We equip and look after outdoor tennis courts for clubs and academies, and we want to offer them a small robot that picks up loose balls between drills. Club attendants will use it, and our technicians will look after it.

1. Volume is about 100 robots a year. It is a middle-priced product: cost matters, but not ahead of reliability.
2. It finds and collects balls without an operator. Balls are standard: 65.4 to 68.6 mm across, 56 to 59.4 g. Each pass should clear a path at least 300 mm wide.
3. It holds 50 balls (2.9 kg). One person must be able to take the whole load off by hand, without tools.
4. No more than one collected ball in twenty may drop back onto the court.
5. It travels at 0.5 m/s or more with a full load.
6. It runs for 2 hours on a charge, drawing 40 W on average. It must use the lithium pack that we already stock and charge: 11.1 V, 8.3 Ah, 137 x 79 x 39 mm, 20 A at an XT60 outlet in one end. Attendants change packs without tools.
7. It will run into net posts and fences at full speed with a full load. It must survive this and carry on without being reset by hand.
8. Ready for use, it fits a storage bay 600 mm wide, 750 mm long and 320 mm high. Empty, it weighs no more than 9 kg.
9. A bystander must be able to stop all motion with one hand from above. Releasing the stop must not start anything.
10. It works on dry courts only, among sand, grit and felt fluff.
11. Technicians must reach the fuse and the electrical connections with one hand tool, without taking the robot apart.

---

**1. What the brief asks of the machine**

- Full, the robot weighs about 7.6 + 2.9 = 10.5 kg. At a top speed of 0.75 m/s it carries ½ × 10.5 × 0.75² = 3.0 J into a post.
- Each ball must rise from the floor into a container deep enough for 50.
- At 100 a year, moulds for large housings would not pay for themselves. Shapes must suit printing, laser cutting and turning.

**2. A wide funnel and a narrow mouth**

A 300 mm wide pick-up roller would clear the path directly, but the chute behind it would be as wide. The drive motors and wheels need 87 mm on each side of it, so the chassis would grow to about 475 mm. I use two arms that guide balls to one mouth, 98 mm wide. The chute is then 76 mm wide inside, and the chassis 288 mm.

Each arm is hinged 121 mm from the centre line and reaches 114 mm to the axis of a 92 mm tip wheel, 30° forward. The opening between the wheels is 347 mm. The wheels turn at 240 rpm, so their rims move at 1.2 m/s, faster than the robot, and sweep balls inward. Sprung guide rails lead the balls past the arm roots.

**3. Throwing the ball instead of carrying it**

A cleated belt would lift balls surely, but adds two shafts, a tensioner and a belt that gathers grit. I throw the ball with two 60 mm rollers, tilted 45°, so nothing moves above them.

- **Speed:** 1,600 rpm gives 5 m/s at the rim. Raising the ball's centre about 165 mm, over the bin's sill at 185 mm, needs only √(2 × 9.81 × 0.165) = 1.8 m/s. The rest covers losses on the walls.
- **Torque:** a 59 g ball at 4.4 m/s holds 0.57 J. Two motors at 0.2 N m on a 30 mm radius push with 13 N over about 49 mm of contact, which gives 0.65 J. Their peak is 0.35 N m.
- **Grip:** the 57 mm gap squeezes balls by 8.4 to 11.6 mm. Ribbed silicone sleeves with hollow cells keep the squeeze to an estimated 24 to 43 N. A dowel on each side sets the gap to 56, 57, 60 or 63 mm.
- **Path:** the ramp rises at 57° and then 74°, so a ball thrown at 45° meets it at 12°. A hood at 65° runs into a roof of 100 mm radius, which turns the ball rearward.

**4. Arms that give way**

If a rigid arm stopped 3.0 J in 5 mm, the mean force would be 600 N, or 59 N m at the hinge, 99 mm to the side. I let the arms fold back 90° instead. A torsion spring holds each open with 0.5 N m, or 4.4 N at the tip, and rises to about 1.05 N m. It absorbs about 1.2 J and brings the arm back.

Rubber buffers take the rest at the fold stop and cushion the return. The hinge brackets are sintered PA12, because knocks load them in every direction and printed PETG is weak across its layers. Each tip wheel runs on two 6802 bearings on a fixed axle. An Oldham slider passes only torque from the motor, so knocks bypass the gearbox.

A post that comes in between the arms would strike the tower, or the camera's head, which juts out 11 mm before it. So a rubber buffer, 170 mm long, 22 high and 20 thick, lies across the tower above the mouth, on a 6 mm aluminium bar. At 40 Shore A, a 76 mm post should sink about 9 mm into it to give up 3.0 J, with a peak of 1.0 kN. That stops the post 6 + 20 - 9 = 17 mm before the tower, 6 mm short of the head. The bar bridges the camera's recess, 95 mm wide. With the load spread over 45 mm it bends with 1,000 × (95 / 4 - 45 / 8) = 18 N m, or 137 MPa, and 5052-H32 yields at about 190. The buffer's underside is 93 mm above the court, clear of the balls. It hides from the camera only the court within about 105 mm of the tower, and the tip wheels reach 96 mm.

**5. A bin that carries itself**

A full bin weighs about 4.7 kg, centred some 200 mm behind the drive axle. To balance it, the remaining 5.8 kg would need its centre about 160 mm ahead of the axle, only some 40 mm behind the tower's front face. So the bin rests on the deck in front, located by two pegs, and on its own swivel castors behind. It lifts off by two hand holes. Its floor drops to 24 mm above the court, which gains volume without height. Over the deck it is 292 mm wide. At that width throughout, only about 40 balls would lie below the sill, so behind the deck it widens to 402 mm.

**6. Travel and structure**

Two 90 mm wheels on 37 mm gearmotors steer by speed difference. Rated torque gives 2 × 0.6 / 0.045 = 27 N. Rolling at an assumed 5% of weight takes 5 N, and reaching 0.75 m/s in half a second takes 16 N. The wheel's middle lies 14 mm from the gearbox face, so the gearbox's own bearing carries it. Ball castors under the arm tips support the front.

A 3 mm stainless 304 plate ties everything together. It stays stiff at the 9.5 mm necks beside the rollers, and doesn't rust.

**7. Power, stopping and leads**

Mean current is estimated at 3.4 A, or 38 W. With the electronics, all motors at their ratings take 12.9 A, and at their limits 18.4 A, within the pack's 20 A.

The stop button stands in a drained well in the roof, with its full 4.5 mm stroke above the surface. Its two contacts open a relay and a transistor switch in series. A holding relay then waits for a new start command.

Arm leads pass 8 x 12 mm windows near the hinge, with a slack bow for the fold. The intake motors' leads are tied to ledges above the rollers. Thin walls and a ceiling keep most grit off the boards, and most leads off the rollers. A camera finds balls, and an ultrasonic sensor in each arm watches for obstacles.

**8. Processes for 100 a year**

- **Printed PETG:** 27 shapes, including housings, arms, chute and bin, with heat-set inserts. The tower and deck are split on the centre plane, which opens their insides for supports and inserts. The bin measures 402 x 348 mm in plan and needs a large printer.
- **Sintered PA12:** hinge brackets and drive sliders.
- **Laser-cut sheet:** base plate, straps, bars, motor brackets, arm buffers and dust rings.
- **Turned:** hubs, pins, axles, rail rollers and spring arbors.
- **Pressed in simple moulds:** tyres, roller sleeves and the front buffer.
- **Others:** brass couplings sawn from bar, coiled springs and the controller board.
- **Bought:** motors, bearings, castors, sensors, computer, switches and fasteners.

**9. Order of assembly**

1. Bolt both roller units to the base plate and join their tops with the tie bar.
2. Fit boards, light beam and ramp to the chute, and screw it down.
3. Slide in the drives from the sides, then fit the battery bay and its flap.
4. Join the tower halves with switches, camera and front buffer, and lower them over the chute. Add the deck.
5. Screw on the hinge brackets, pin the arms and plug in their looms. Fit sensors, covers and rails.
6. Plug in the remaining leads through the side openings and close the hatches.
7. Slide in the battery, shut the flap and set the bin over its pegs.

**10. Service**

Two screws open each side hatch. To change the pack, lift off the bin, swing up the snap flap, draw the pack out and unplug it. Having to remove the bin first is the price of a short robot.

**11. Check against the brief**

| Need | Verdict |
|---|---|
| 100 a year, middle price | Processes suit the volume; not costed |
| Finds balls by itself | To be tested |
| 300 mm path | The opening is 347 mm wide; to be tested that no ball in it is missed |
| 50 balls | To be tested. Fifty of the largest balls, at 0.169 litres each, need 50 × 0.169 / 0.6 = 14.1 litres below the sill. A bin 292 mm wide throughout would have about 10.5 litres there: 10.5 × 0.6 / 0.157 = 40 balls. Behind the deck the bin's side measures about 353 cm² up to the sill, less the castors' wells, so the 110 mm of extra width add 3.9 litres and make 14.4 |
| Load off by hand | Met: the bin lifts off. Full, it weighs about 4.7 kg, has two hand holes and no fastening to undo |
| One in twenty falls back | To be tested; it depends on wall friction |
| 0.5 m/s, full | To be tested near an empty pack. At 11.1 V the wheels give 0.75 × 11.1 / 12 = 0.69 m/s without load, and rolling takes a fifth of the rated torque |
| 2 hours, 40 W | 92 Wh / 38 W = 2.4 h by estimate; to be tested |
| Stocked pack, changed without tools | No tool is needed. The fit is to be tested, since the pack has only 0.4 mm of room above it and at each end |
| Posts and fences | To be tested. The hardest knock may locally crush the notches that hold the arms' buffers; the pressure there is to be worked out, and the notches widened if the plastic can't bear it. Between the arms the front buffer meets a post before the tower and the camera's head do, but a post more than about 60 mm off centre also presses a guide rail against the tower. The load on the rail, its roller and its 3 mm pin must be worked out before release; if they can't take it, a thicker and longer front buffer must keep the post off them |
| Storage bay | Met: 532 wide across the arms, 679 long with the castors trailing, 279.5 high, in a bay of 600 x 750 x 320 |
| 9 kg empty | 7.6 kg estimated. Thin walls print nearly solid and could bring it to about 8.4 kg; to be weighed with the brakes fitted |
| Stop | Missed: the circuit cuts the supply of every motor, but the rollers still coast to a stop. A changeover relay for each roller must drop out with the stop button, part the motor from its driver and short its windings, to brake it. Its contacts, for phases of up to 14 A and the braking current, its place and the way of its leads are to be worked out. The drive wheels have no brake either: against rolling drag alone the full robot would run on for 3.0 J / 5 N = 0.6 m, so their motors need such a relay too, unless the friction of their gears is shown to stop them. Releasing the button starts nothing, because the holding relay stays open until a new start command |
| Dry, dusty courts | To be tested. Rings and walls keep fluff out, but nothing is sealed |
| Service access | Partly missed. The fuse is in reach, but the hatch opening is 68 mm high and the board 110, so the end sockets are reached past its edge. The roller motors' driver, the drive motors and the inertial sensor lie below it, where plugs would be out of reach, so the leads to the board are fixed to these units and unplug at the board. The plugs between the driver and the roller motors are still out of reach. They must come behind the hatches, on leads to be laid out together with the brake relays. The plugs in the arms and at the camera lie behind covers with cross-head screws, which need a second tool beside the hatches' 2 mm hex key; these must become socket screws for the same key. The tip motors' terminals lie under domes whose screws are blocked by the tip wheels, so their leads must be fixed to the motors and unplug at the arms' sockets |

Two more points need a prototype. The tip motors give their 0.1 N m only for short spells, because a 0.5 A resettable fuse protects them. The guide rails' light springs must keep the rails on the tower through the whole fold.

The model that follows doesn't yet have the roller brakes, nor any that the drive wheels may need, nor the roller motors' plugs behind the hatches, nor the changes to the connections in the arms and at the camera. All of these hold up its release, and so do the loads still to be worked out and these tests: time how long rollers and wheels turn after a stop, drive into a post and a fence with a full bin, fill the bin with 50 balls, and unplug each lead through a hatch.

design.py (build123d, millimetres) builds the pieces and their assembly, and ends with product, the parts list, where each made piece names the folder of its shop programs. Its other words: bodies: what moves as one, the first standing still; joins: how the copies of a body hold; joints: a tree, each at 0 in the pose drawn; stops: copies that meet at the end of a range; followers: pushed along until they touch; rolls: how it runs on the floor; springs: their two ends; cables: drawn only; order: each copy with the way it comes from, and how far; show: about six seconds of the product at work; along: threaded on before the wire is fixed; bends: pressed aside as the other moves; limbs: a latch, tab or flap that bends as part of its piece; carries: the load of its use; yearly: how many are made in a year; spec: the ratings, loads, sizes and flows of such a product; drives: what moves each axis; tools: tool points with their payload. Part 1 of 4:

FILE: design.py
"""Tennis ball picker robot. x runs to the right, y to the rear from the tower's front face, z up from the floor."""
import functools
import math
from typing import NamedTuple

from build123d import *


ADD, CUT, COMMON = Mode.ADD, Mode.SUBTRACT, Mode.INTERSECT
UP, DOWN, REAR, FRONT, RIGHT, LEFT = (0, 0, 1), (0, 0, -1), (0, 1, 0), (0, -1, 0), (1, 0, 0), (-1, 0, 0)
SIDES = {1: "right", -1: "left"}
ON_BASE = (Align.CENTER, Align.CENTER, Align.MIN)


def sin(angle): return math.sin(math.radians(angle))
def cos(angle): return math.cos(math.radians(angle))
def tan(angle): return math.tan(math.radians(angle))
def swung(x, y, angle): return x * cos(angle) - y * sin(angle), x * sin(angle) + y * cos(angle)
def ring_of(d, angles): return [swung(d / 2, 0, a) for a in angles]
def corners(w, h): return [(i * w / 2, j * h / 2) for i in (1, -1) for j in (1, -1)]
def both(points): return [(s * p[0], *p[1:]) for s in SIDES for p in points]


class Coil(NamedTuple):
    """A torsion spring: whole turns and spread degrees more from the lower leg, at z, to the upper one; wound preload degrees tighter as fitted."""
    wire: float
    r: float
    pitch: float
    turns: int
    spread: float
    legs: tuple
    z: float
    preload: float

    @property
    def rise(self): return self.pitch * (self.turns + self.spread / 360)

    def lower(self, hand, along): return along, hand * self.r, 0
    def upper(self, hand, along): return *swung(-along, hand * self.r, hand * self.spread), self.rise


# Walls, fits and fasteners
WALL, THIN, PLAY, SEAM, LAP = 3, 2.4, 0.3, 0.1, 3
TYRE_STRETCH, SLEEVE_STRETCH = 0.02, 0.05  # rubber bores are so much under their seats
GROOVED_D, DOWEL_D, DOWEL_L, DOWEL_SEAT, DOWEL_HOLE, LEAD_IN = 3, 4, 12, 7, 4.1, 0.6
M2_CLEAR, M3_CLEAR, M4_CLEAR, M3_HEAD, M3_SINK, TAPPING_PILOT, CLINCH_HOLE = 2.5, 3.4, 4.5, 6.4, 6.8, 1.85, 4.2
M25_CLEAR, M25_SINK = 2.9, 5.7
EDGE_BREAK = 0.3  # on both faces of the plates that a hand meets
INSERT_L, INSERT_HOLE, BOSS_D = 6, 7, 9
M4_INSERT = (5.6, 8.1)  # hole and length of an M4 heat-set insert that is 6.3 over its knurl
PLUG_WAY = (8, 18)  # passes a six-way plug of 2.5 pitch, 15.7 x 5.7
LOOM_WAY = (8, 12)  # passes the plugs of an arm's sensor, 10.2 x 2.5, and of its motor, 7.5 x 6
ANCHOR_HALF, ANCHOR_H, ANCHOR_SLOT, ANCHOR_LEADS = 3.6, 4, 1.8, 5.5

# Base plate
PLATE_Z, PLATE_T = 26, 3
PLATE_TOP = PLATE_Z + PLATE_T
PRONG_X, ROLLER_NOTCH, RAMP_NOTCH = 62, (92, 90, 130), (39, 166)
TOWER_SCREWS = [(96.5, 8.5), (96.5, 79), (96.5, 162)]
DECK_SCREWS = [(135.5, 146), (135.5, 298), (100, 301.5)]

# Tower
SKIRT_Z, TOWER_HALF, TOWER_TOP = 27, 105, 275
SLOPE_END, TOWER_REAR = 144, 204
BROW_Z, BROW_HALF, CHEEK_Z, EAVE_Z, EAVE_HALF, TOP_HALF = 179, 95, 162, 254, 102.5, 92
MOUTH_HALF, MOUTH_TOP, MOUTH_R, FLARE_R = 49, 92, 13, 30
RECESS_Z, RECESS_HALF, RECESS_TAPER, RECESS_RISE, RECESS_DEPTH, RECESS_LEAN = 97, 45, 12.5, 30, 45, 20
REBATE_W, REBATE_D = 2.6, 1.5
FRONT_BAR, FRONT_BAR_X, FRONT_BAR_Z, FRONT_BUFFER_T = (170, 22, 6), 60, 104, 20  # a bar across the recess, its screws, and the rubber that meets a post before the camera's head does
SLOT_HALF, REAR_R = 38, 2.5
PAD_X, PAD_REAR, PAD_Z = 108, 10, (58, 116)
DOUBLER_T, DOUBLER_REAR, DOUBLER_Z = 6, 62, 50  # inside the wall that carries the hinge
SWITCH_AT, STOP_AT = (88, 176), (-67, 174)
STOP_D, STOP_HEAD_D, STOP_H, STOP_DEPTH, STOP_STROKE = 16, 29, 20.5, 18, 4.5  # a 16 mm emergency stop button
STOP_WELL, STOP_Z = (44, 52), TOWER_TOP + STOP_STROKE - STOP_H  # its head stands a full stroke above the roof
HATCH_AT, HATCH_SIZE, HATCH_R, HATCH_LEDGE, HATCH_SCREWS = (154, 190), (84, 76), 6, 4, both([(36, 0)])
STRAP_PITCH, TOWER_STRAP, DECK_STRAP = 30, (149, 266), (245, 137)

# Deck, battery bay and flap
DECK_FRONT, DECK_REAR, DECK_FLAT_REAR = 135, 310, 275
DECK_HALF, HIP_HALF, HIP_Z, DECK_FLAT_HALF, DECK_TOP, DECK_R = 144, 142, 130, 118, 146, 6
PEG_X, PEG_Y, PEG_D, PEG_H = 88, 245, 39, 14
BAY_HALF, BAY_FRONT, BAY_REAR, BAY_FLOOR, BAY_ROOF, DOOR_TOP = 80, 222, 306.7, 32, 107.5, 106
TALL_RIB_X, LOW_RIB_X, RIB_T = 55, 22, 1.8
BAY_SCREWS = [(87, 244), (87, 288)]
BATTERY_SIZE, BATTERY_AT, BATTERY_PULL = (137, 79, 39), (-9, 264.5, 47.5), 90
XT60, BATTERY_OUTLET_Z = (15.6, 8.2), 28.5  # outlet in the pack's far end
BAY_LEAD, BAY_SLOT = (74, 43), (10, 19)
FINGER_X, FINGER_TOP = (-53, -25), 45
FLAP_AXIS, FLAP_Z, FLAP_HALF, FLAP_EAR, FLAP_OPEN = (302, 93), (30, 104), BAY_HALF - 0.5, 7, 90
CATCH_Y, CATCH_GAP, CATCH_H, CATCH_T, CATCH_BULB = 300.5, 3.4, 15, 1.6, 4.4
CATCH_DEPTH, BARB_T, BARB_H = 11, 1, 5
IMU_AT, IMU_PITCH = (0, 238, 115), 15

# Ramp and chute
LIP_Y, LIP_Z, LIP_ANGLE, LIP_L, LIP_R = 128, 10, 30, 5.5, 8
RAMP_ANGLES, RAMP_L, RAMP_RADII, RAMP_T = (57, 74), 66, (15, 80), 4.8  # the thrown ball meets the first slope at 12 degrees
ROOF_AT, ROOF_R, HOOD_ANGLE = (227, 171), 100, 65  # the hood runs into the roof, and the ball meets them at a glancing angle
HOOD_Z, HOOD_HALF, HOOD_CHEEK_Z = 88.5, 35, 104
CHUTE_X, CHUTE_FRONT, CHUTE_TOE, REAR_WALL_Y = SLOT_HALF + WALL, 120, 168, TOWER_REAR - WALL
GUARD_T, GUARD_X, GUARD_KNEE, GUARD_TOP, GUARD_GAP = 1.8, 91, 94, 121, 0.5  # walls between the rollers and the electrics
PHASE_LEAD_Z, PHASE_LEAD_D, HEAD_LEAD_Y = 113, 2.4, 62
RAMP_SCREWS = [(24, 176), (24, 198)]
CHUTE_SCREWS = [(187, 42), (208, 132)]
BEAM_AT = (153, 217)  # in the corners under the roof, which a ball can't reach

# Boards
BOARD_X, CONTROLLER_X, BOARD_T = 47, 53, 1.6
BOARD_SIZE, BOARD_CORNER, BOARD_HOLES, BOARD_AT = (76, 110), 3, (68, 102), (161, 198)
PLUGS = {"battery": (21, -49), "stop": (-32, -25.2), "power": (-32, -36.5), "intake supply": (-27, -47), "right drive": (32, -9), "left drive": (32, 14),
         "right arm": (-32, -9), "left arm": (-32, 14), "intake signal": (-32, 35), "computer": (-20, 49), "inertial": (32, 36),
         "emitter": (14, 49), "receiver": (24, 49)}
COMPUTER_AT, COMPUTER_HOLES = (162, 161), [(x, y - 10) for x, y in corners(49, 58)]  # 58 x 49 single-board pattern
ESC_AT, ESC_PITCH = (166, 106), 30.5

# Travel
TRACK, WHEEL_D, WHEEL_W = 254, 90, 15
AXLE_Y, AXLE_Z, RIM_D = 202, WHEEL_D / 2, 78
GEARBOX_X, GEARBOX_OFFSET, GEARBOX_HOLES = 113, 7, ring_of(31, (0, 60, 120, 180))  # face of a 37 mm gearmotor
ANGLE_T, ANGLE_R, ANGLE_W, ANGLE_FOOT, ANGLE_H, ANGLE_CORNER, GEARBOX_PILOT = 2, 2, 44, 29, 44, 4, 12.3
ANGLE_SCREWS = [(x - 17, y) for x, y in corners(12, 28)]
HUB_D, HUB_L, HUB_PILOT, HUB_BORE, HUB_HOLES = 25, 9, (12, 3), 6, ring_of(18, (45, 135, 225, 315))

# Intake
ROLLER_D, ROLLER_L, ROLLER_GAP, ROLLER_TILT, ROLLER_FOOT = 60, 56, 57, 45, (131, 34)
ROLLER_X = (ROLLER_GAP + ROLLER_D) / 2
RIBS, RIB_ROOT_D, CORE_FLANGE = 24, 54, (52, 1.8)
CORE_D, CORE_BORE, CORE_KEYS, KEY_R = 30, 25.6, 6, 1.2
CELLS, CELL_D, CELL_CIRCLE = 12, 7.5, 42  # in 30 Shore A they keep the squeeze on a ball between 24 and 43 N
BELL_D, BELL_Z, STATOR_Z, MOUNT_D, MOUNT_T = 46, 43, 67, 36, 10
ROTOR_SHAFT, STATOR_PILOT, MOUNT_GRIP = 8, 12, 6
BELL_HOLES, STATOR_HOLES = ring_of(19, (0, 90, 180, 270)), ring_of(25, (45, 135, 225, 315))  # faces of a 4108 outrunner
POST_X, POST_Y, POST_SCREWS, GAP_TRAVEL = (62, 88.5), (15, 87), [(80, 22), (80, 73)], (-0.5, 3)
GAP_DOWEL_X, GAP_DOWEL_Y = 69, {57: 76, 56: 68, 60: 60, 63: 52}  # a dowel's place for each roller gap
GAP_DOWEL_HOLES = [(GAP_DOWEL_X + (gap - ROLLER_GAP) / 2, y) for gap, y in GAP_DOWEL_Y.items()]  # in the base plate
TIE_Y, TIE_Z, TIE_SCREW_X = 64, 96, 83

# Sensor bracket, in a frame that lies on the camera's face
HEAD_AT, HEAD_TILT = (13, 118), 22
STEM_HALF, STEM_DEPTH, STEM_H, FOOT_HALF = 18, 22, 52, 14.5
HEAD_HALF, HEAD_DEPTH, HEAD_TOP = 29.5, 55, 64
LENS_D, LENS_Z, CAMERA_Y, CAMERA_PITCH = 22, 35.5, 14, 28
DISPLAY_SIZE, DISPLAY_Y, DISPLAY_SCREWS = (55, 45, 5), 25, both([(23, 40)])
BACK_SCREWS, FOOT_SCREW_X, FOOT_SCREW_Y = both([(12, 10)]), 9.5, 26

# Arms, in a frame on the hinge with x toward the tip
HINGE_X, HINGE_Y, ARM_ANGLE, ARM_FOLD, TIP = 121, 7, 30, 90, 114
ARM_ROOT, ARM_END, ARM_HALF, ARM_TOP, SHELF_Z = 10, 66, 13, 120, (57.5, 64.5)
KNUCKLE_R, KNUCKLE_Z, KNUCKLE_BORE, HINGE_PIN_D, PIN_D, PIN_HEAD = 9.5, (80, 100), 6.2, 6, 5, (8, 1.2)
LEAF_T, LEAF_REAR, LEAF_GRIP, LEAF_SCREWS = 9, 55, 6, [(48, 110), (48, 75), (30, 110), (30, 68)]  # the lower rear screw stands clear of the fold's buffer
ARM_LEAD_Y, LEAF_LEAD_Y, ARM_LEAD_Z, TIP_LEAD_Z, TIP_LEAD_D = 7.2, 19, 86, 102, 5
SOCKET_AT, SOCKET_SIZE = (40, 5.5, 70.5), (6, 7.5)
SPRING_ROOM, SPRING_Z, POCKET_LIP, ARBOR_D, ARBOR_FLANGE = 16, (71.3, 98.5), 2.5, 10.2, (14, 1)
EYE_D, EYE_TOP = SPRING_ROOM - 2 * PLAY, SPRING_Z[1] + 8  # the upper knuckle's eye reaches up into the bracket's lug
ARM_COIL = Coil(wire=2, r=6.5, pitch=2.1, turns=11, spread=90 - ARM_ANGLE, legs=(20, 28), z=SPRING_Z[0] + 1.4, preload=80)  # 0.5 N m open, 1.05 folded
BUFFER_X, BUFFER_Y, BUFFER_Z, BUFFER_T, BUFFER_SET = (3, 13), (-21, -11), SHELF_Z[0], 6, 0.2  # the open stop; the spring presses it in by BUFFER_SET
BUFFER_KEY_D, BUFFER_NECK = 6.6, (4.5, 3.6)  # the round key is pressed in, 0.3 tight
OVERSWING = 15  # a knock squeezes the buffer so far before the lugs' flats share the load
FOLD_TOUCH, FOLD_LEVER, FOLD_SEAT = ARM_FOLD - 11, 28, 2  # a second buffer meets the arm's back at this fold, so far from the pin, and sits so deep in the bracket
APRON_CORNER, APRON_EDGE, NICHE = (71.5, -23.5), 24, (11, 16.8, -6.3)  # the apron leads balls past the rail's boss
CREASE_Z, FACE_LEAN, SONAR_AT, SONAR_PITCH, SONAR_D = 95.5, 18, (39, 107), 26, 16
SONAR_BOARD, HEADER_Z, HEADER_PITCH, HEADER_PIN, SENSOR_PLUG = (45, 20), -14.85, 2.54, (0.64, 6), (10.2, 14, 2.5)  # HC-SR04 and a 2.54 mm housing
COVER_TOP_SCREW, COVER_LOW_SCREW = (-25.2, 10), (62.5, 68.5)
FLANGE_T, FLANGE_BLEND, FLANGE_SCREWS = 4, 5, [(0, 108), (0, 86)]
FLANGE_PEGS, FLANGE_PEG = both([(8, 87)]), (4, 2.4)
TONGUE_X, TONGUE_HALF, TONGUE_Z, TONGUE_SCREWS = 35, 10, (34, 46.5), (46.5, 54.5)
TONGUE_DOWELS = (39.5, 61.5)

# Guide rails, in a frame on the pivot with x toward the roller
PIVOT, RAIL_L, RAIL_Z, RAIL_HALF = (18, -25), 64.5, (SKIRT_Z, 57), 6
RUNNER_D, RUNNER_Z, RUNNER_H, RUNNER_HUB, RUNNER_BORE = 16, 37, 8, (7, 1.8), 3.1
RAIL_END, RAIL_TOE = RAIL_L + 6.5, RUNNER_D / 2 - PLAY
RAIL_PIN_L, RAIL_PIN_SEAT, EAR_D, CRADLE_Z, RAIL_SWING = 40.5, 7, 15, 41, [-135, 62]
CLIP, CLIP_Z, CLIP_GROOVE = (4, 9, 0.7), 26.1, 0.8  # DIN 6799 size 4
PIVOT_Y = HINGE_Y + swung(*PIVOT, -ARM_ANGLE)[1]
RAIL_SET = ARM_ANGLE + math.degrees(math.asin((PIVOT_Y + RUNNER_D / 2) / RAIL_L))
RAIL_COIL = Coil(wire=0.7, r=3.4, pitch=0.8, turns=14, spread=RAIL_SET, legs=(17, 9), z=26.5, preload=100)
COIL_ROOM, SPRING_POST = 8.4, (PIVOT[0] + 12, PIVOT[1] + 6.5)

# Tips, in a frame on the wheel's axis
TIP_WHEEL_D, TIP_WHEEL_Z, TIP_HUB_D, DUST_RING = 92, (49.5, 81), 32, (78, 20, 2)
DOME_D, DOME_TOP, DOME_R, DOME_TABS, DOME_SCREW_R = 61, 145, 21, 3, 25
DOME_SCREWS = ring_of(2 * DOME_SCREW_R, (60, 180, 300))
TIP_PLATE_Z, TIP_MOTOR_Z, TIP_MOTOR_HOLES = (90, 97), 94, ring_of(15, (90, 270))  # face of a 20 mm gearmotor
TIP_MOTOR_D, TIP_GEARBOX_L, TIP_MOTOR_L = 20, 18, 43
HEX_AF, HEX_L, HEX_Z, HEX_BORE, HEX_SET_Z = 12, 18, 71.5, 4, 14
HOUSING_D, HOUSING_Z, NECK_D = 67, (12, 38), 62
BEARING, BEARING_Z, SEAT_PRESS = (15, 24, 5), (TIP_WHEEL_Z[0], 65.5), 0.04  # two 6802 carry the wheel on a fixed axle, so that no knock reaches the motor
BEARING_TOP, END_PLAY = BEARING_Z[1] + BEARING[2], 0.3
NOSE_TOP = BEARING_Z[0] - END_PLAY
TIP_AXLE_D, TIP_AXLE_Z, COLLAR_D, TIP_AXLE_BORE, TIP_AXLE_SINK = BEARING[0] - 0.02, 38.5, 17.4, 4.3, (7.5, 66)
SLIDER_FLAT, SLIDER_T, SLIDER_PLAY, SLIDER_FLOAT = 9.7, 7.5, 0.12, 0.7  # an Oldham slider takes up so much offset between motor and axle
BALL_D, BALL_OFFSET, CAGE_D, CAGE_TOP, CAGE_HOLES = 25.4, 14, 32, 30, ring_of(20, (90, 270))

# Bin
BIN_FRONT, BIN_STEP, BIN_REAR, BIN_FLOOR, BIN_WALL = 210, 316, 558, 57, 2.4
BIN_FLOOR_HALF, BIN_HALF, BIN_EAVE, BIN_TOP_HALF, BIN_TOP, BIN_NOSE_Z = 136, 146, 251, 140, 274, 153
SADDLE_HALF, SADDLE_REAR, SADDLE_Z, SADDLE_SCREWS = 138, 273, 136, both([(126, 243), (40, 243)])
CASTOR_X, CASTOR_Y, CASTOR_D, CASTOR_TRAIL = 148, 535, 32, 32
BIN_SILL, BIN_LIFT, SUMP_Z, SUMP_REAR, WELL_D, BIN_RIB = 185, 140, 24, 516, 104, 8
BIN_WING = 55  # behind the deck the bin is so much wider on each side, to hold fifty of the largest balls
CASTOR_CUP = (15, 9)  # room in the bin's floor for the head of a castor's screw
CASTOR_BAR_SCREWS = both([(88, -10), (88, 10)])


# Features

def block(x0, x1, y0, y1, z0, z1, mode=ADD):
    with Locations(((x0 + x1) / 2, (y0 + y1) / 2, (z0 + z1) / 2)):
        Box(abs(x1 - x0), abs(y1 - y0), abs(z1 - z0), mode=mode)


def boss(points, way, d, length, mode=ADD):
    with Locations(*[Plane(p, z_dir=way) for p in points]):
        Cylinder(d / 2, length, align=ON_BASE, mode=mode)


def holes(points, way, d, depth):
    boss(points, way, d, depth, CUT)


def disc(d, z0, z1, at=((0, 0),), mode=ADD):
    boss([(x, y, z0) for x, y in at], UP, d, z1 - z0, mode)


def insert_holes(points, way, size=(4, INSERT_L)):
    holes(points, way, size[0], size[1] + 1)


def lead_ins(points, way, d):
    with Locations(*[Plane(p, z_dir=way) for p in points]):
        Cone(d / 2 + LEAD_IN, d / 2 - LEAD_IN, 2 * LEAD_IN, align=ON_BASE, mode=CUT)


def outline(plane, points, radius=0):
    with BuildSketch(plane) as sketch:
        with BuildLine():
            Polyline(*points, close=True)
        make_face()
        if radius:
            fillet(sketch.vertices(), radius)
    return sketch.sketch


def prism(axis, points, start, end, mode=ADD, radius=0):
    """An outline in (y, z), (x, z) or (x, y), extruded along x, y or z."""
    plane, way = {"x": (Plane.YZ.offset(start), RIGHT), "y": (Plane.XZ.offset(-start), REAR), "z": (Plane.XY.offset(start), UP)}[axis]
    extrude(outline(plane, points, radius), end - start, dir=way, mode=mode)


def rect(a0, a1, b0, b1):
    return [(a0, b0), (a1, b0), (a1, b1), (a0, b1)]


def symmetric(half):
    return half + [(-x, y) for x, y in reversed(half)]


def turned(points, mode=ADD):
    revolve(outline(Plane.XZ, points), Axis.Z, mode=mode)


def facet(point, outward, inset=0):
    split(bisect_by=Plane(point, z_dir=outward).offset(-inset), keep=Keep.BOTTOM)


def break_rims(plate):
    """Chamfers a plate's outline and slots on both faces."""
    rims = [wire.edges() for face in plate.faces().filter_by(Plane.XY) for wire in face.wires()]
    chamfer([edge for rim in rims if len(rim) > 1 for edge in rim], EDGE_BREAK)


def tie_anchor(frame):  # a bridge for a cable tie, with x along the leads
    with Locations(frame):
        block(-4, 4, -ANCHOR_HALF, ANCHOR_HALF, 0, ANCHOR_H)
        block(-1.6, 1.6, -ANCHOR_HALF, ANCHOR_HALF, 0, ANCHOR_SLOT, CUT)


def torsion_coil(coil, hand):
    turned(rect(coil.r - coil.wire / 2, coil.r + coil.wire / 2, -coil.wire / 2, coil.rise + coil.wire / 2))
    for leg, length in zip((coil.lower, coil.upper), coil.legs):
        boss([leg(hand, 0)], Vector(leg(hand, 1)) - Vector(leg(hand, 0)), coil.wire - 0.02, length)


def mirrored(piece, plane):
    with BuildPart() as part:
        add(piece)
        mirror(about=plane, mode=Mode.REPLACE)
    return part.part


# Frames of the units

def arm_frame(s): return Location((s * HINGE_X, HINGE_Y, 0), (0, 0, 90 - s * (90 + ARM_ANGLE)))
def tip_frame(s): return arm_frame(s) * Pos(TIP, 0, 0)
def pivot_frame(s): return arm_frame(s) * Pos(PIVOT[0], s * PIVOT[1], 0)
def rail_frame(s): return pivot_frame(s) * Rot(0, 0, 180 + s * RAIL_SET)
def roller_frame(s): return Location((s * ROLLER_X, *ROLLER_FOOT), (ROLLER_TILT, 0, 0))
def angle_frame(s): return Location((s * GEARBOX_X, AXLE_Y, PLATE_TOP), (0, 0, 90 - s * 90))
def axle_frame(s, x): return Plane((s * x, AXLE_Y, AXLE_Z), x_dir=(0, s, 0), z_dir=(s, 0, 0)).location
def wheel_frame(s): return axle_frame(s, (TRACK - WHEEL_W) / 2)
def wall_frame(s, at, x=BOARD_X): return Plane((s * x, *at), x_dir=(0, s, 0), z_dir=(s, 0, 0)).location
def anchor_frame(s): return Plane((s * (TOWER_HALF - WALL), LEAF_LEAD_Y, GUARD_TOP + 20), x_dir=DOWN, z_dir=(-s, 0, 0)).location
def phase_anchor(s): return Location((s * ROLLER_X, CHUTE_FRONT - 6, PHASE_LEAD_Z - ANCHOR_LEADS), (0, 0, -90))
def castor_frame(s): return Pos(s * CASTOR_X, CASTOR_Y, 0)
def point(frame, x=0, y=0, z=0): return list((frame * Pos(x, y, z)).position)
def heading(frame, way=UP): return list(Vector(point(frame, *way)) - frame.position)


def side_frame(s, at):
    """On the tower's leaning side, with z out of it."""
    lean = (TOWER_HALF - EAVE_HALF) / (EAVE_Z - CHEEK_Z)
    return Plane((s * (TOWER_HALF - lean * (at[1] - CHEEK_Z)), *at), x_dir=(0, s, 0), z_dir=(s, 0, lean)).location


def fold_buffer_frame(s):
    """On the hinge bracket's leaf, square to the back of the folding arm."""
    face = arm_frame(s) * Rot(0, 0, s * FOLD_TOUCH) * Location((FOLD_LEVER, s * ARM_HALF, SHELF_Z[1] - BUFFER_T), (0, 0, s * 90))
    return face * Pos(BUFFER_SET - BUFFER_X[0], -sum(BUFFER_Y) / 2, 0)


def sonar_face(s):
    """In the arm's frame: between the transducers, with z out of the cover."""
    y = -ARM_HALF + (SONAR_AT[1] - CREASE_Z) * tan(FACE_LEAN)
    return Plane((SONAR_AT[0], s * y, SONAR_AT[1]), x_dir=(s, 0, 0), z_dir=(0, -s * cos(FACE_LEAN), sin(FACE_LEAN))).location


HEAD_FRAME = Location((0, *HEAD_AT), (HEAD_TILT, 0, 0))
FOOT_FRAME = Location((0, FOOT_SCREW_Y, RECESS_Z + FOOT_SCREW_Y * tan(RECESS_RISE)), (RECESS_RISE, 0, 0))
BOARD_FRAME, COMPUTER_FRAME, ESC_FRAME = wall_frame(1, BOARD_AT, CONTROLLER_X), wall_frame(-1, COMPUTER_AT), wall_frame(1, ESC_AT)
STOP_FRAME = Pos(*STOP_AT, STOP_Z)
FRONT_BAR_FRAME = Plane((0, 0, FRONT_BAR_Z), x_dir=RIGHT, z_dir=FRONT).location
BATTERY_FRAME = Pos(BATTERY_AT) * Rot(0, 0, 180)
BATTERY_PLUG = BATTERY_FRAME * wall_frame(-1, (0, BATTERY_OUTLET_Z), BATTERY_SIZE[0] / 2)
BAY_ANCHOR = Plane((BAY_HALF, BAY_FRONT + 30, BAY_LEAD[1] - 4), x_dir=REAR, z_dir=LEFT).location


# Chassis and shell

def make_base_plate():
    side, wing, nose, tail = TOWER_HALF - WALL - 0.5, DECK_HALF - WALL - 0.5, DECK_FRONT + WALL + 0.5, DECK_REAR - WALL - 0.5
    notch_x, notch_front, notch_rear = ROLLER_NOTCH
    arch = GEARBOX_X + 4
    half = [RAMP_NOTCH, (RAMP_NOTCH[0], notch_rear), (notch_x, notch_rear), (notch_x, notch_front + 16), (notch_x - 12, notch_front), (PRONG_X, notch_front),
            (PRONG_X, WALL + 0.5), (side, WALL + 0.5), (side, 174), (TOWER_HALF + 1, 174), (TOWER_HALF + 1, nose), (wing - 3, nose), (wing, nose + 3),
            (wing, AXLE_Y - 47), (arch, AXLE_Y - 47), (arch, AXLE_Y + 47), (wing, AXLE_Y + 47), (wing, tail - 3), (wing - 3, tail),
            (BAY_HALF - 2, tail), (BAY_HALF - 2, DECK_REAR)]
    with BuildPart() as part:
        prism("z", symmetric(half), 0, PLATE_T, radius=1.5)
        with Locations(*[(x, y, 0) for x, y in both(TOWER_SCREWS)]), Locations(Rot(180, 0, 0)):
            CounterSinkHole(M3_CLEAR / 2, M3_SINK / 2, counter_sink_angle=90)
        disc(M3_CLEAR, 0, PLATE_T, both(DECK_SCREWS + BAY_SCREWS + RAMP_SCREWS + [(GEARBOX_X + x, AXLE_Y + y) for x, y in ANGLE_SCREWS]), CUT)
        with BuildSketch():  # slots that set the roller gap from 56 to 63
            with Locations(*both([(x + sum(GAP_TRAVEL) / 2, y) for x, y in POST_SCREWS])):
                SlotCenterToCenter(GAP_TRAVEL[1] - GAP_TRAVEL[0], M4_CLEAR)
        extrude(amount=PLATE_T, mode=CUT)
        break_rims(part)
        disc(DOWEL_D + PLAY, 0, PLATE_T, both(GAP_DOWEL_HOLES), CUT)
    return part.part


@functools.cache
def tower_hull(inset):
    brow = Vector(BROW_HALF, 0, BROW_Z)
    bevel = (Vector(TOWER_HALF, 0, CHEEK_Z) - brow).cross(Vector(TOP_HALF, SLOPE_END, TOWER_TOP) - brow)
    with BuildPart() as part:
        block(-10, TOWER_HALF - inset, inset, TOWER_REAR - inset, SKIRT_Z - inset, TOWER_TOP - inset)
        facet(brow, (0, BROW_Z - TOWER_TOP, SLOPE_END), inset)
        facet((TOWER_HALF, 0, CHEEK_Z), (EAVE_Z - CHEEK_Z, 0, TOWER_HALF - EAVE_HALF), inset)
        facet((TOP_HALF, 0, TOWER_TOP), (TOWER_TOP - EAVE_Z, 0, EAVE_HALF - TOP_HALF), inset)
        facet(brow, bevel, inset)
        if not inset:
            fillet([e for e in part.edges().group_by(Axis.Y)[-1] if e.center().X > 0 and e.center().Z > SKIRT_Z + 1], REAR_R)
    return part.part


@functools.cache
def recess(grow, sink):
    with BuildPart() as part:
        block(-20, 70, -20, 130, RECESS_Z - 30, TOWER_TOP + 10)
        facet((RECESS_HALF, 0, 0), (cos(RECESS_TAPER), sin(RECESS_TAPER), 0), -grow)
        facet((0, 0, RECESS_Z), (0, sin(RECESS_RISE), -cos(RECESS_RISE)), -sink)
        facet((0, RECESS_DEPTH, RECESS_Z + RECESS_DEPTH * tan(RECESS_RISE)), (0, cos(RECESS_LEAN), -sin(RECESS_LEAN)), -grow)
    return part.part


def tower_form(inset):
    return tower_hull(inset) - recess(inset, inset)


def lap(form, tongue, *spans):
    """The inner half of the wall along the centre seam: the right half's tongue, or the left half's groove for it."""
    with BuildPart() as part:
        for y0, y1, z0, z1 in spans:
            if tongue:
                block(-LAP, SEAM, y0, y1, z0, z1)
            else:
                block(0, LAP + PLAY, y0 - PLAY, y1 + PLAY, z0 - PLAY, z1 + PLAY)
        add(form((WALL + (PLAY if tongue else -PLAY)) / 2), mode=COMMON)
        if tongue:
            add(form(WALL), mode=CUT)
    return part.part


def guard_section():  # behind a roller, in (y, z)
    front, toe, foot, mitre = CHUTE_FRONT, CHUTE_TOE, PLATE_TOP + GUARD_GAP, GUARD_T * tan(ROLLER_TILT / 2)
    ankle = GUARD_KNEE - (toe - front) / tan(ROLLER_TILT)
    return [(front, GUARD_TOP), (front, GUARD_KNEE), (toe, ankle), (toe, foot),
            (toe + GUARD_T, foot), (toe + GUARD_T, ankle + mitre), (front + GUARD_T, GUARD_KNEE + mitre), (front + GUARD_T, GUARD_TOP)]


def hatch_outline(plane, grow):
    with BuildSketch(plane) as sketch:
        RectangleRounded(HATCH_SIZE[0] + 2 * grow, HATCH_SIZE[1] + 2 * grow, HATCH_R + grow)
    return sketch.sketch


def on_hood(z, out=0):
    """The hood's inner face at a height, or so far out from it, in (y, z)."""
    return ROOF_AT[0] + ((z - ROOF_AT[1]) * cos(HOOD_ANGLE) - ROOF_R - out) / sin(HOOD_ANGLE), z


def stop_well():  # the mushroom head is sunk so far that only its full stroke stands above the roof; fingers reach in before and behind it
    x, y = -STOP_AT[0], STOP_AT[1]
    drain = [(x + STOP_WELL[0] / 2 - 1, y, STOP_Z + 1.5)]
    with BuildPart() as walls:
        boss(drain, RIGHT, 9, 15)
        add(tower_hull(WALL / 2), mode=COMMON)
    add(walls.part)
    for grow, z, mode in ((THIN, STOP_Z - WALL, ADD), (0, STOP_Z, CUT)):
        with BuildSketch(Plane.XY.offset(z)) as section:
            with Locations((x, y)):
                SlotOverall(STOP_WELL[1] + 2 * grow, STOP_WELL[0] + 2 * grow, rotation=90)
        extrude(section.sketch, TOWER_TOP - grow - z, mode=mode)
    holes(drain, RIGHT, 4, 15)
    holes([(x, y, STOP_Z)], DOWN, STOP_D + PLAY, WALL)


def roller_ceiling():
    inside, under = TOWER_HALF - WALL, GUARD_TOP - GUARD_T
    with BuildPart() as part:
        block(SEAM, inside, WALL, CHUTE_FRONT - GUARD_GAP, under, GUARD_TOP)
        add(recess(WALL / 2, WALL / 2), mode=CUT)
        block(0, CHUTE_X + GUARD_GAP, on_hood(under, WALL + GUARD_GAP)[0], CHUTE_FRONT, under, GUARD_TOP, CUT)
        with Locations((inside - DOUBLER_T - PLUG_WAY[1] / 2, LEAF_LEAD_Y, under), (0, HEAD_LEAD_Y, under)):
            Box(PLUG_WAY[1], PLUG_WAY[0], GUARD_T, align=ON_BASE, mode=CUT)
    return part.part


def tower_half(tongue):
    with BuildPart() as part:
        add(tower_form(0))
        add(tower_form(WALL), mode=CUT)
        add(recess(REBATE_W, 0) - tower_hull(REBATE_D), mode=CUT)
        block(-30, SEAM, -10, 300, 0, 300, CUT)
        add(lap(tower_form, tongue, (98, TOWER_REAR - 8, 230, 280), (40, 90, 130, 222)), mode=ADD if tongue else CUT)
        with BuildSketch(Plane.XZ) as mouth:
            Polygon((-5, 0), (TOWER_HALF - 10, 0), (TOWER_HALF - 10, SKIRT_Z), (MOUTH_HALF, SKIRT_Z), (MOUTH_HALF, MOUTH_TOP), (-5, MOUTH_TOP), align=None)
            fillet(mouth.vertices().sort_by_distance((MOUTH_HALF, MOUTH_TOP, 0))[0], MOUTH_R)
            fillet(mouth.vertices().sort_by_distance((MOUTH_HALF, SKIRT_Z, 0))[0], FLARE_R)
        extrude(amount=-WALL, mode=CUT)
        block(-5, SLOT_HALF, REAR_WALL_Y, TOWER_REAR, 0, TOWER_TOP - WALL, CUT)  # exit slot
        block(-5, TOWER_HALF - WALL, REAR_WALL_Y, TOWER_REAR, 0, DECK_TOP - WALL, CUT)  # open under the deck
        block(0, TOWER_HALF, 172, TOWER_REAR, 0, 80, CUT)  # arch over the drive motor
        prism("z", [(TOWER_HALF, 0), (PAD_X, 8), (PAD_X, PAD_REAR), (TOWER_HALF, PAD_REAR)], *PAD_Z)  # the hinge bracket stops on this pad
        block(TOWER_HALF - WALL - DOUBLER_T, TOWER_HALF - WALL, WALL, DOUBLER_REAR, DOUBLER_Z, GUARD_TOP)
        insert_holes([(TOWER_HALF, y, z) for y, z in LEAF_SCREWS], LEFT)
        boss([(FRONT_BAR_X, WALL, FRONT_BAR_Z)], REAR, BOSS_D, INSERT_HOLE + 1.5 - WALL)
        insert_holes([(FRONT_BAR_X, 0, FRONT_BAR_Z)], REAR)
        with Locations((TOWER_HALF, LEAF_LEAD_Y, ARM_LEAD_Z)):
            Box(2 * (WALL + DOUBLER_T), *LOOM_WAY, mode=CUT)
        add(roller_ceiling())
        prism("x", guard_section(), GUARD_X + GUARD_GAP, TOWER_HALF - WALL)
        hatch = Plane(side_frame(1, HATCH_AT)).offset(-WALL)  # seat of the service hatch
        extrude(hatch_outline(hatch, HATCH_LEDGE), GUARD_T, both=True)
        extrude(hatch_outline(hatch, -HATCH_LEDGE), -WALL, mode=CUT)
        extrude(hatch_outline(hatch, PLAY), 2 * WALL, mode=CUT)
        with Locations(hatch):
            disc(BOSS_D + 1, -INSERT_HOLE - 1.5, 0, HATCH_SCREWS)
            insert_holes([(x, y, 0) for x, y in HATCH_SCREWS], DOWN)
        for x, y in TOWER_SCREWS:
            prism("z", [(TOWER_HALF - WALL, max(y - 14, WALL)), (x - 4.5, max(y - 5.5, WALL)), (x - 4.5, y + 4.5), (TOWER_HALF - WALL, y + 4.5)], PLATE_TOP, PLATE_TOP + 10)
        insert_holes([(x, y, PLATE_TOP) for x, y in TOWER_SCREWS], UP)
        boss([(STRAP_PITCH / 2, *TOWER_STRAP)], UP, BOSS_D, INSERT_HOLE)
        insert_holes([(STRAP_PITCH / 2, *TOWER_STRAP)], UP)
        tie_anchor(anchor_frame(1))
        with Locations(FOOT_FRAME):
            block(SEAM, RECESS_HALF - 8, -26, 24, -2 * WALL, -WALL)  # the floor is doubled under the sensor bracket
            holes([(FOOT_SCREW_X, 0, 0)], DOWN, M3_CLEAR, 2 * WALL)
            holes([(0, 0, 0)], DOWN, 10, 2 * WALL)
        if tongue:  # 19.2 x 12.9 cut-out of a KCD1 rocker
            with Locations(side_frame(1, SWITCH_AT)):
                Box(19.2, 12.9, 3 * WALL, mode=CUT)
        else:
            stop_well()
    return part.part


def make_right_tower():
    return tower_half(True)


def make_left_tower():
    return mirrored(tower_half(False), Plane.YZ)


def make_service_hatch():  # over the fuse, the sockets and the computer's ports
    with BuildPart() as part:
        extrude(hatch_outline(Plane.XY, 0), -WALL)
        with Locations(*HATCH_SCREWS):
            CounterSinkHole(M3_CLEAR / 2, M3_SINK / 2, counter_sink_angle=90)
    return part.part


@functools.cache
def deck_form(inset):
    with BuildPart() as part:
        block(-10, DECK_HALF + 5, DECK_FRONT + inset, DECK_REAR - inset, SKIRT_Z - inset, DECK_TOP - inset)
        facet((DECK_HALF, 0, SKIRT_Z), (HIP_Z - SKIRT_Z, 0, DECK_HALF - HIP_HALF), inset)
        facet((HIP_HALF, 0, HIP_Z), (DECK_TOP - HIP_Z, 0, HIP_HALF - DECK_FLAT_HALF), inset)
        facet((0, DECK_REAR, HIP_Z), (0, DECK_TOP - HIP_Z, DECK_REAR - DECK_FLAT_REAR), inset)
        if not inset:
            fillet([e for e in part.edges() if e.center().X > 0 and e.center().Y > DECK_FRONT + 1 and e.center().Z > SKIRT_Z + 1], DECK_R)
            facet((DECK_HALF - 2, DECK_FRONT, SKIRT_Z), (1, -1, (DECK_HALF - HIP_HALF) / (HIP_Z - SKIRT_Z)))
    return part.part


def deck_half(tongue):
    inside, behind = DECK_REAR - WALL, TOWER_REAR + PLAY
    with BuildPart() as part:
        add(deck_form(0))
        disc(PEG_D, DECK_TOP - 1, DECK_TOP + PEG_H, [(PEG_X, PEG_Y)])
        fillet(part.edges().group_by(Axis.Z)[-1], 4)
        add(deck_form(WALL), mode=CUT)
        disc(PEG_D - 2 * WALL - 1, DECK_TOP - WALL, DECK_TOP + PEG_H - WALL, [(PEG_X, PEG_Y)], CUT)
        block(-30, SEAM, 0, 400, 0, 200, CUT)
        block(-30, TOWER_HALF + PLAY, 0, behind, 0, 200, CUT)
        prism("x", [(behind, DECK_TOP), (behind + 5, DECK_TOP), (behind + 2, DECK_TOP + 5), (behind, DECK_TOP + 5)], SLOT_HALF, TOWER_HALF)  # ledge at the tower's foot
        block(-30, BAY_HALF, inside, DECK_REAR, 0, DOOR_TOP, CUT)
        prism("y", [(BAY_HALF - 22, DOOR_TOP), (BAY_HALF, DOOR_TOP), (BAY_HALF - 1, DOOR_TOP + 1.5), (BAY_HALF - 16, DOOR_TOP + 1.5)], inside, DECK_REAR, CUT)
        add(lap(deck_form, tongue, (behind + 4, DECK_REAR, DOOR_TOP + 6, DECK_TOP)), mode=ADD if tongue else CUT)
        for x, y in DECK_SCREWS:
            block(x - 4.5, x + 6.5, y - 4.5, y + 4.5 if y < AXLE_Y else inside, PLATE_TOP, PLATE_TOP + 10)
        insert_holes([(x, y, PLATE_TOP) for x, y in DECK_SCREWS], UP)
        boss([(STRAP_PITCH / 2, *DECK_STRAP)], UP, BOSS_D, INSERT_HOLE)
        insert_holes([(STRAP_PITCH / 2, *DECK_STRAP)], UP)
    return part.part


def make_right_deck():
    return deck_half(True)


def make_left_deck():
    return mirrored(deck_half(False), Plane.YZ)


def make_seam_strap():
    with BuildPart() as part:
        with BuildSketch():
            RectangleRounded(STRAP_PITCH + 12, 10, 3)
            with GridLocations(STRAP_PITCH, 0, 2, 1):
                Circle(M3_CLEAR / 2, mode=CUT)
        extrude(amount=PLATE_T)
    return part.part


def make_front_bar():  # carries the front buffer across the recess
    with BuildPart() as part:
        with BuildSketch():
            RectangleRounded(*FRONT_BAR[:2], 3)
            with Locations(*both([(FRONT_BAR_X, 0)])):
                Circle(M3_CLEAR / 2, mode=CUT)
        extrude(amount=FRONT_BAR[2])
    return part.part


def make_front_buffer():  # in 40 Shore A it takes 3 J from a 76 mm post in 9 mm, with 1 kN
    with BuildPart() as part:
        with BuildSketch():
            RectangleRounded(*FRONT_BAR[:2], 3)
            with Locations(*both([(FRONT_BAR_X, 0)])):
                Circle(4, mode=CUT)  # passes the bar's screws
        extrude(amount=FRONT_BUFFER_T)
    return part.part


def make_battery_bay():
    side, back = BAY_HALF + THIN, BAY_FRONT + THIN
    under, over = BATTERY_AT[2], BATTERY_AT[2] + BATTERY_SIZE[2] + 0.4
    stop_z = FLAP_AXIS[1] + DECK_REAR - WALL - FLAP_AXIS[0]
    with BuildPart() as part:
        block(-side, side, BAY_FRONT, BAY_REAR, PLATE_TOP, BAY_ROOF + THIN)
        block(-BAY_HALF, BAY_HALF, back, BAY_REAR, BAY_FLOOR, BAY_ROOF, CUT)
        for s in SIDES:
            for x, short in ((s * TALL_RIB_X, 0), (s * LOW_RIB_X, 6)):
                prism("x", [(back, BAY_FLOOR), (303, BAY_FLOOR), (303, under - short - 2), (297, under - short), (back, under - short)], x - RIB_T / 2, x + RIB_T / 2)
                prism("x", [(back, BAY_ROOF), (back, over + short), (294, over + short), (294, stop_z), (287, stop_z), (287, BAY_ROOF)], x - RIB_T / 2, x + RIB_T / 2)  # its toe stops the open flap
            end = BATTERY_AT[0] + s * (BATTERY_SIZE[0] / 2 + 0.4)
            block(end, end + s * THIN, back, back + 12, BAY_FLOOR, BAY_ROOF)  # end stops of the battery
            prism("z", [(s * side, 227), (s * (side + 9), 237), (s * (side + 9), 294), (s * side, 294)], PLATE_TOP, PLATE_TOP + 9)
            crest, leaf, top = s * CATCH_GAP / 2, s * (CATCH_GAP / 2 + BARB_T), BAY_FLOOR + CATCH_H
            block(leaf, leaf + s * CATCH_T, CATCH_Y - CATCH_DEPTH / 2, CATCH_Y + CATCH_DEPTH / 2, BAY_FLOOR, top)  # springy leaves of the catch, each with a barb at its top
            prism("z", [(crest, CATCH_Y - 0.6), (crest, CATCH_Y + 0.6), (leaf, CATCH_Y + 3), (leaf, CATCH_Y - 2)], top - BARB_H, top)
        insert_holes([(x, y, PLATE_TOP) for x, y in both(BAY_SCREWS)], UP)
        holes([(-side, *FLAP_AXIS)], RIGHT, 3.3, 2 * side)
        prism("y", rect(*[c + k * size / 2 for c, size in zip(BAY_LEAD, BAY_SLOT) for k in (-1, 1)]), BAY_FRONT, back, CUT, 2)  # passes the lead's XT60 plug
        block(-0.4, 0.4, back - 0.5, back, BAY_FLOOR, BAY_ROOF, CUT)  # centre seam
        block(*FINGER_X, BAY_REAR - 18, BAY_REAR, PLATE_TOP, BAY_FLOOR, CUT)  # room for a fingertip behind the flap
        tie_anchor(BAY_ANCHOR)
        feet = both([(IMU_PITCH / 2, *IMU_AT[1:])])
        boss(feet, DOWN, 8, IMU_AT[2] - BAY_ROOF)
        holes(feet, DOWN, 4, IMU_AT[2] - BAY_ROOF)
    return part.part


def make_battery_flap():
    half, inside = FLAP_HALF, DECK_REAR - WALL
    with BuildPart() as part:
        block(-half, half, inside, DECK_REAR, *FLAP_Z)
        block(-70, 70, inside - THIN, inside, 50, 86)  # frame that keeps the battery in
        block(-67, 67, inside - THIN, inside, 53, 83, CUT)
        block(-70, 70, BAY_REAR + 0.2, inside, FLAP_Z[0], BAY_FLOOR)  # bead that shuts on the bay's floor
        for x in (half - FLAP_EAR, -half):
            boss([(x, *FLAP_AXIS)], RIGHT, 8, FLAP_EAR)
            block(x, x + FLAP_EAR, FLAP_AXIS[0], inside, FLAP_AXIS[1] - 4, FLAP_AXIS[1] + 4)
            holes([(x, *FLAP_AXIS)], RIGHT, GROOVED_D, FLAP_EAR)
        top = BAY_FLOOR + CATCH_H
        block(-1.2, 1.2, CATCH_Y - 2.5, inside, top - 4, top)
        disc(CATCH_BULB, top - 4, top, [(0, CATCH_Y - 2.1)])
        prism("y", rect(*FINGER_X, PLATE_Z - 5, FINGER_TOP), inside - 1, DECK_REAR, CUT, 5)  # a finger hooks through this notch
    return part.part


def make_ramp():
    half, (first, second) = SLOT_HALF, RAMP_ANGLES
    def step(p, length, angle): return p[0] + length * cos(angle), p[1] + length * sin(angle)
    def up_to(z, p, angle): return step(p, (z - p[1]) / sin(angle), angle)
    lip = (LIP_Y, LIP_Z)
    toe = step(lip, LIP_L, LIP_ANGLE)
    knee = step(toe, RAMP_L, first)
    heel, hollow = step(toe, RAMP_T, (LIP_ANGLE + first) / 2 - 90), step(knee, RAMP_T, (first + second) / 2 - 90)
    low, high = CHUTE_SCREWS[0][1] + 6, CHUTE_SCREWS[1][1] - 6
    with BuildPart() as part:
        with BuildSketch(Plane.YZ) as section:
            Polygon(lip, step(lip, WALL, LIP_ANGLE - 90), heel, up_to(PLATE_TOP, heel, first), (TOWER_REAR, PLATE_TOP), (TOWER_REAR, DECK_TOP), up_to(DECK_TOP, knee, second), knee, toe, align=None)
            for corner, radius in zip((toe, knee), RAMP_RADII):
                fillet(section.vertices().sort_by_distance((*corner, 0))[0], radius)
            Polygon(up_to(low, hollow, first), (REAR_WALL_Y, low), (REAR_WALL_Y, high), up_to(high, hollow, second), hollow, align=None, mode=CUT)
            with Locations(CHUTE_SCREWS[1]):
                Rectangle(BOSS_D, BOSS_D + 1)
        extrude(amount=half, both=True)
        prism("y", rect(-half, half, LIP_Z - 1, TOWER_TOP), LIP_Y + 0.9, DECK_REAR, COMMON, LIP_R)
        for s in SIDES:
            block(s * (half - PLAY), s * half, REAR_WALL_Y, TOWER_REAR, DECK_TOP - 5, DECK_TOP, CUT)  # the sill enters the exit slot
            insert_holes([(s * half, y, z) for y, z in CHUTE_SCREWS], (-s, 0, 0))
        insert_holes([(x, y, PLATE_TOP) for x, y in both(RAMP_SCREWS)], UP)
    return part.part


def under_roof(out, low):
    """All that lies under hood and roof and above a height, in (y, z)."""
    rear = REAR_WALL_Y - PLAY
    y, z = swung(0, ROOF_R + out, HOOD_ANGLE)
    eave = (rear, ROOF_AT[1] + math.sqrt((ROOF_R + out) ** 2 - (ROOF_AT[0] - rear) ** 2))
    with BuildSketch(Plane.YZ) as sketch:
        with BuildLine():
            hood = Polyline(eave, (rear, low), on_hood(low, out), (ROOF_AT[0] + y, ROOF_AT[1] + z))
            RadiusArc(hood @ 1, eave, ROOF_R + out)
        make_face()
    return sketch.sketch

def make_chute():
    front, rear, shoulder, foot = CHUTE_FRONT, REAR_WALL_Y - PLAY, BOARD_AT[1] + BOARD_SIZE[1] / 2 + 0.5, PLATE_TOP + GUARD_GAP
    with BuildPart() as part:
        extrude(under_roof(WALL, HOOD_Z), HOOD_HALF, both=True)
        extrude(under_roof(WALL, HOOD_CHEEK_Z), CHUTE_X, both=True)
        extrude(under_roof(0, HOOD_Z), SLOT_HALF, both=True, mode=CUT)
        for s in SIDES:
            prism("x", [(front, shoulder), (front, 86), (CHUTE_TOE, 38), (CHUTE_TOE, foot), (214, foot), (214, 139), (rear, 139), (rear, shoulder)], *sorted((s * SLOT_HALF, s * CHUTE_X)))  # cheek
            prism("x", guard_section(), *sorted((s * CHUTE_X, s * GUARD_X)))
            tie_anchor(phase_anchor(s))  # an intake motor's three leads are laid in from above and tied to a ledge over its roller
            ledge = PHASE_LEAD_Z - ANCHOR_LEADS
            prism("x", [(front, ledge), (front - 10, ledge), (front - 10, ledge - 1.5), (front, ledge - 10)], s * ROLLER_X - 6, s * ROLLER_X + 6)
            block(s * ROLLER_X - 4.5, s * ROLLER_X + 4.5, front, front + GUARD_T, PHASE_LEAD_Z - 2.5, GUARD_TOP, CUT)
        holes([(-CHUTE_X, y, z) for y, z in CHUTE_SCREWS], RIGHT, M3_CLEAR, 2 * CHUTE_X)
        holes([(-CHUTE_X, *BEAM_AT)], RIGHT, 6.2, 2 * CHUTE_X)
        for frame, pattern, d, hole in ((BOARD_FRAME, corners(*BOARD_HOLES), 8, 4), (ESC_FRAME, corners(ESC_PITCH, ESC_PITCH), 8, 4),
                                        (COMPUTER_FRAME, COMPUTER_HOLES, 6, TAPPING_PILOT)):  # stand-offs of the boards
            with Locations(frame):
                disc(d, CHUTE_X - abs(frame.position.X), 0, pattern)
                disc(hole, -INSERT_HOLE, 0, pattern, CUT)
    return part.part


def make_controller_board():
    with BuildPart() as part:
        with BuildSketch():
            RectangleRounded(*BOARD_SIZE, BOARD_CORNER)
            with Locations(*corners(*BOARD_HOLES)):
                Circle(1.6, mode=CUT)
        extrude(amount=BOARD_T)
    return part.part


# Travel

def make_motor_bracket():
    axle = AXLE_Z - PLATE_TOP
    with BuildPart() as part:
        prism("y", [(-ANGLE_FOOT, 0), (ANGLE_T, 0), (ANGLE_T, ANGLE_H), (0, ANGLE_H), (0, ANGLE_T), (-ANGLE_FOOT, ANGLE_T)], -ANGLE_W / 2, ANGLE_W / 2)
        fillet(part.edges().filter_by(Axis.Y).sort_by_distance((ANGLE_T, 0, 0))[0], ANGLE_R + ANGLE_T)
        fillet(part.edges().filter_by(Axis.Y).sort_by_distance((0, 0, ANGLE_T))[0], ANGLE_R)
        fillet(part.edges().filter_by(Axis.X).group_by(Axis.Z)[-1] + part.edges().filter_by(Axis.Z).group_by(Axis.X)[0], ANGLE_CORNER)
        holes([(0, 0, axle)], RIGHT, GEARBOX_PILOT, ANGLE_T)
        holes([(0, y, axle + GEARBOX_OFFSET + z) for y, z in GEARBOX_HOLES], RIGHT, M3_CLEAR, ANGLE_T)
        disc(CLINCH_HOLE, 0, ANGLE_T, ANGLE_SCREWS, CUT)
    return part.part


HUB_PROFILE = [(HUB_D / 2, 0), (HUB_D / 2, HUB_L - 0.5), (HUB_D / 2 - 0.5, HUB_L), (HUB_PILOT[0] / 2, HUB_L),
               (HUB_PILOT[0] / 2, HUB_L + HUB_PILOT[1] - 0.5), (HUB_PILOT[0] / 2 - 0.5, HUB_L + HUB_PILOT[1])]


def solid_of(profile):
    return [(0, profile[0][1]), *profile, (0, profile[-1][1])]


def make_wheel_hub():
    with BuildPart() as part:
        turned(solid_of(HUB_PROFILE))
        disc(HUB_BORE, 0, HUB_L + HUB_PILOT[1], mode=CUT)
        disc(3, 0, HUB_L, HUB_HOLES, CUT)
        holes([(0, 0, HUB_L / 2)], REAR, 4, HUB_D)
    return part.part


TYRE_SEAT = [(RIM_D / 2, 0), (RIM_D / 2, 4), (RIM_D / 2 - 1, 5), (RIM_D / 2 - 1, WHEEL_W - 5), (RIM_D / 2, WHEEL_W - 4), (RIM_D / 2, WHEEL_W)]


def make_wheel_rim():
    inner = RIM_D / 2 - 4
    with BuildPart() as part:
        turned([(0, HUB_L), (inner - 2, HUB_L), (inner, HUB_L - 2), (inner, 0), *TYRE_SEAT, (0, WHEEL_W)])
        disc(HUB_PILOT[0] + 0.2, 0, WHEEL_W, mode=CUT)
        chamfer(part.edges().filter_by(GeomType.CIRCLE).sort_by(SortBy.RADIUS)[:2], 0.6)
        disc(M3_CLEAR, 0, WHEEL_W, HUB_HOLES, CUT)
        disc(14, 0, WHEEL_W, ring_of(46, range(0, 360, 60)), CUT)
    return part.part


def make_tyre():
    with BuildPart() as part:
        turned([*[(r * (1 - TYRE_STRETCH), z) for r, z in TYRE_SEAT], (WHEEL_D / 2, WHEEL_W), (WHEEL_D / 2, 0)])
        fillet(part.edges().filter_by(GeomType.CIRCLE).group_by(SortBy.RADIUS)[-1], 2.5)
    return part.part


# Intake

def make_right_intake_bracket():
    (inner, outer), (front, rear) = POST_X, POST_Y
    with BuildPart() as part:
        prism("x", [(front, PLATE_TOP), (rear, PLATE_TOP), (rear, PLATE_TOP + 2), (rear - 11, 42), (TIE_Y, 42), (TIE_Y, 68), (55, 68), (29, 42), (front, 42)], inner, outer)
        prism("x", [(front + 8, 42), (TIE_Y, 42), (TIE_Y, 64), (86, 86), (TIE_Y + 10, TIE_Z), (TIE_Y - 10, TIE_Z)], outer - 11, outer)
        with BuildSketch(Plane(roller_frame(1)).offset(STATOR_Z)):
            Circle(MOUNT_D / 2)
            Polygon((0, -MOUNT_D / 2), (inner - ROLLER_X, -MOUNT_D / 2), (inner - ROLLER_X, -42), (outer - ROLLER_X, -42), (outer - ROLLER_X, 8), (4, MOUNT_D / 2 - 1), (0, 0), align=None)
        extrude(amount=MOUNT_T)
        facet((0, 94.5, 0), REAR)
        facet((0, 0, TIE_Z + PLATE_T), UP)
        with Locations(roller_frame(1)):
            disc(M3_CLEAR, STATOR_Z, STATOR_Z + MOUNT_T, STATOR_HOLES, CUT)
            disc(M3_HEAD, STATOR_Z + MOUNT_GRIP, STATOR_Z + MOUNT_T, STATOR_HOLES, CUT)
            disc(STATOR_PILOT + PLAY, STATOR_Z, STATOR_Z + MOUNT_T, mode=CUT)
        insert_holes([(x, y, PLATE_TOP) for x, y in POST_SCREWS], UP, M4_INSERT)
        insert_holes([(TIE_SCREW_X, TIE_Y, TIE_Z)], DOWN, M4_INSERT)
        holes([(GAP_DOWEL_X, y, PLATE_TOP) for y in GAP_DOWEL_Y.values()], UP, DOWEL_D, DOWEL_SEAT)
    return part.part


def make_left_intake_bracket():
    return mirrored(make_right_intake_bracket(), Plane.YZ)


def make_tie_bar():  # takes the ball's squeeze between the intake brackets
    with BuildPart() as part:
        with BuildSketch():
            RectangleRounded(2 * (TIE_SCREW_X + 9), 14, 3)
            with Locations(*both([(TIE_SCREW_X + sum(GAP_TRAVEL) / 2, 0)])):
                SlotCenterToCenter(GAP_TRAVEL[1] - GAP_TRAVEL[0], M4_CLEAR, mode=CUT)
        extrude(amount=PLATE_T)
    return part.part


def core_section(d, key_r):
    with BuildSketch() as sketch:
        Circle(d / 2)
        with PolarLocations(CORE_D / 2, CORE_KEYS):
            Circle(key_r)
    return sketch.sketch


def make_roller_core():
    with BuildPart() as part:
        extrude(core_section(CORE_D, KEY_R), BELL_Z)
        disc(CORE_FLANGE[0], -CORE_FLANGE[1], 0)
        disc(CORE_BORE, -CORE_FLANGE[1], BELL_Z - 4, mode=CUT)
        disc(M3_CLEAR, 0, BELL_Z, BELL_HOLES, CUT)
        disc(8.2, 0, BELL_Z, mode=CUT)
    return part.part


def make_roller_sleeve():
    """The keys carry the torque; it is shut in between the core's flange and the motor's bell."""
    with BuildPart() as part:
        with BuildSketch():
            Circle(ROLLER_D / 2)
            with PolarLocations(RIB_ROOT_D / 2 + 3, RIBS, start_angle=180 / RIBS):
                SlotOverall(6, 4, mode=CUT)
        extrude(amount=ROLLER_L)
        disc(ROLLER_D, ROLLER_L - 2, ROLLER_L)
        extrude(core_section(CORE_D * (1 - SLEEVE_STRETCH), KEY_R - 0.03), ROLLER_L, mode=CUT)
        disc(BELL_D + 1.5, BELL_Z - 0.5, ROLLER_L, mode=CUT)
        with BuildSketch():
            with PolarLocations(CELL_CIRCLE / 2, CELLS, start_angle=180 / CELLS):
                Circle(CELL_D / 2)
        extrude(amount=BELL_Z - WALL, taper=0.5, mode=CUT)
    return part.part


# Sensor bracket

def stem_outline():
    with BuildSketch(Plane.XZ) as sketch:
        Rectangle(2 * STEM_HALF, STEM_H, align=(Align.CENTER, Align.MIN))
        fillet(sketch.vertices().group_by(Axis.Y)[0], 6)
    return sketch.sketch
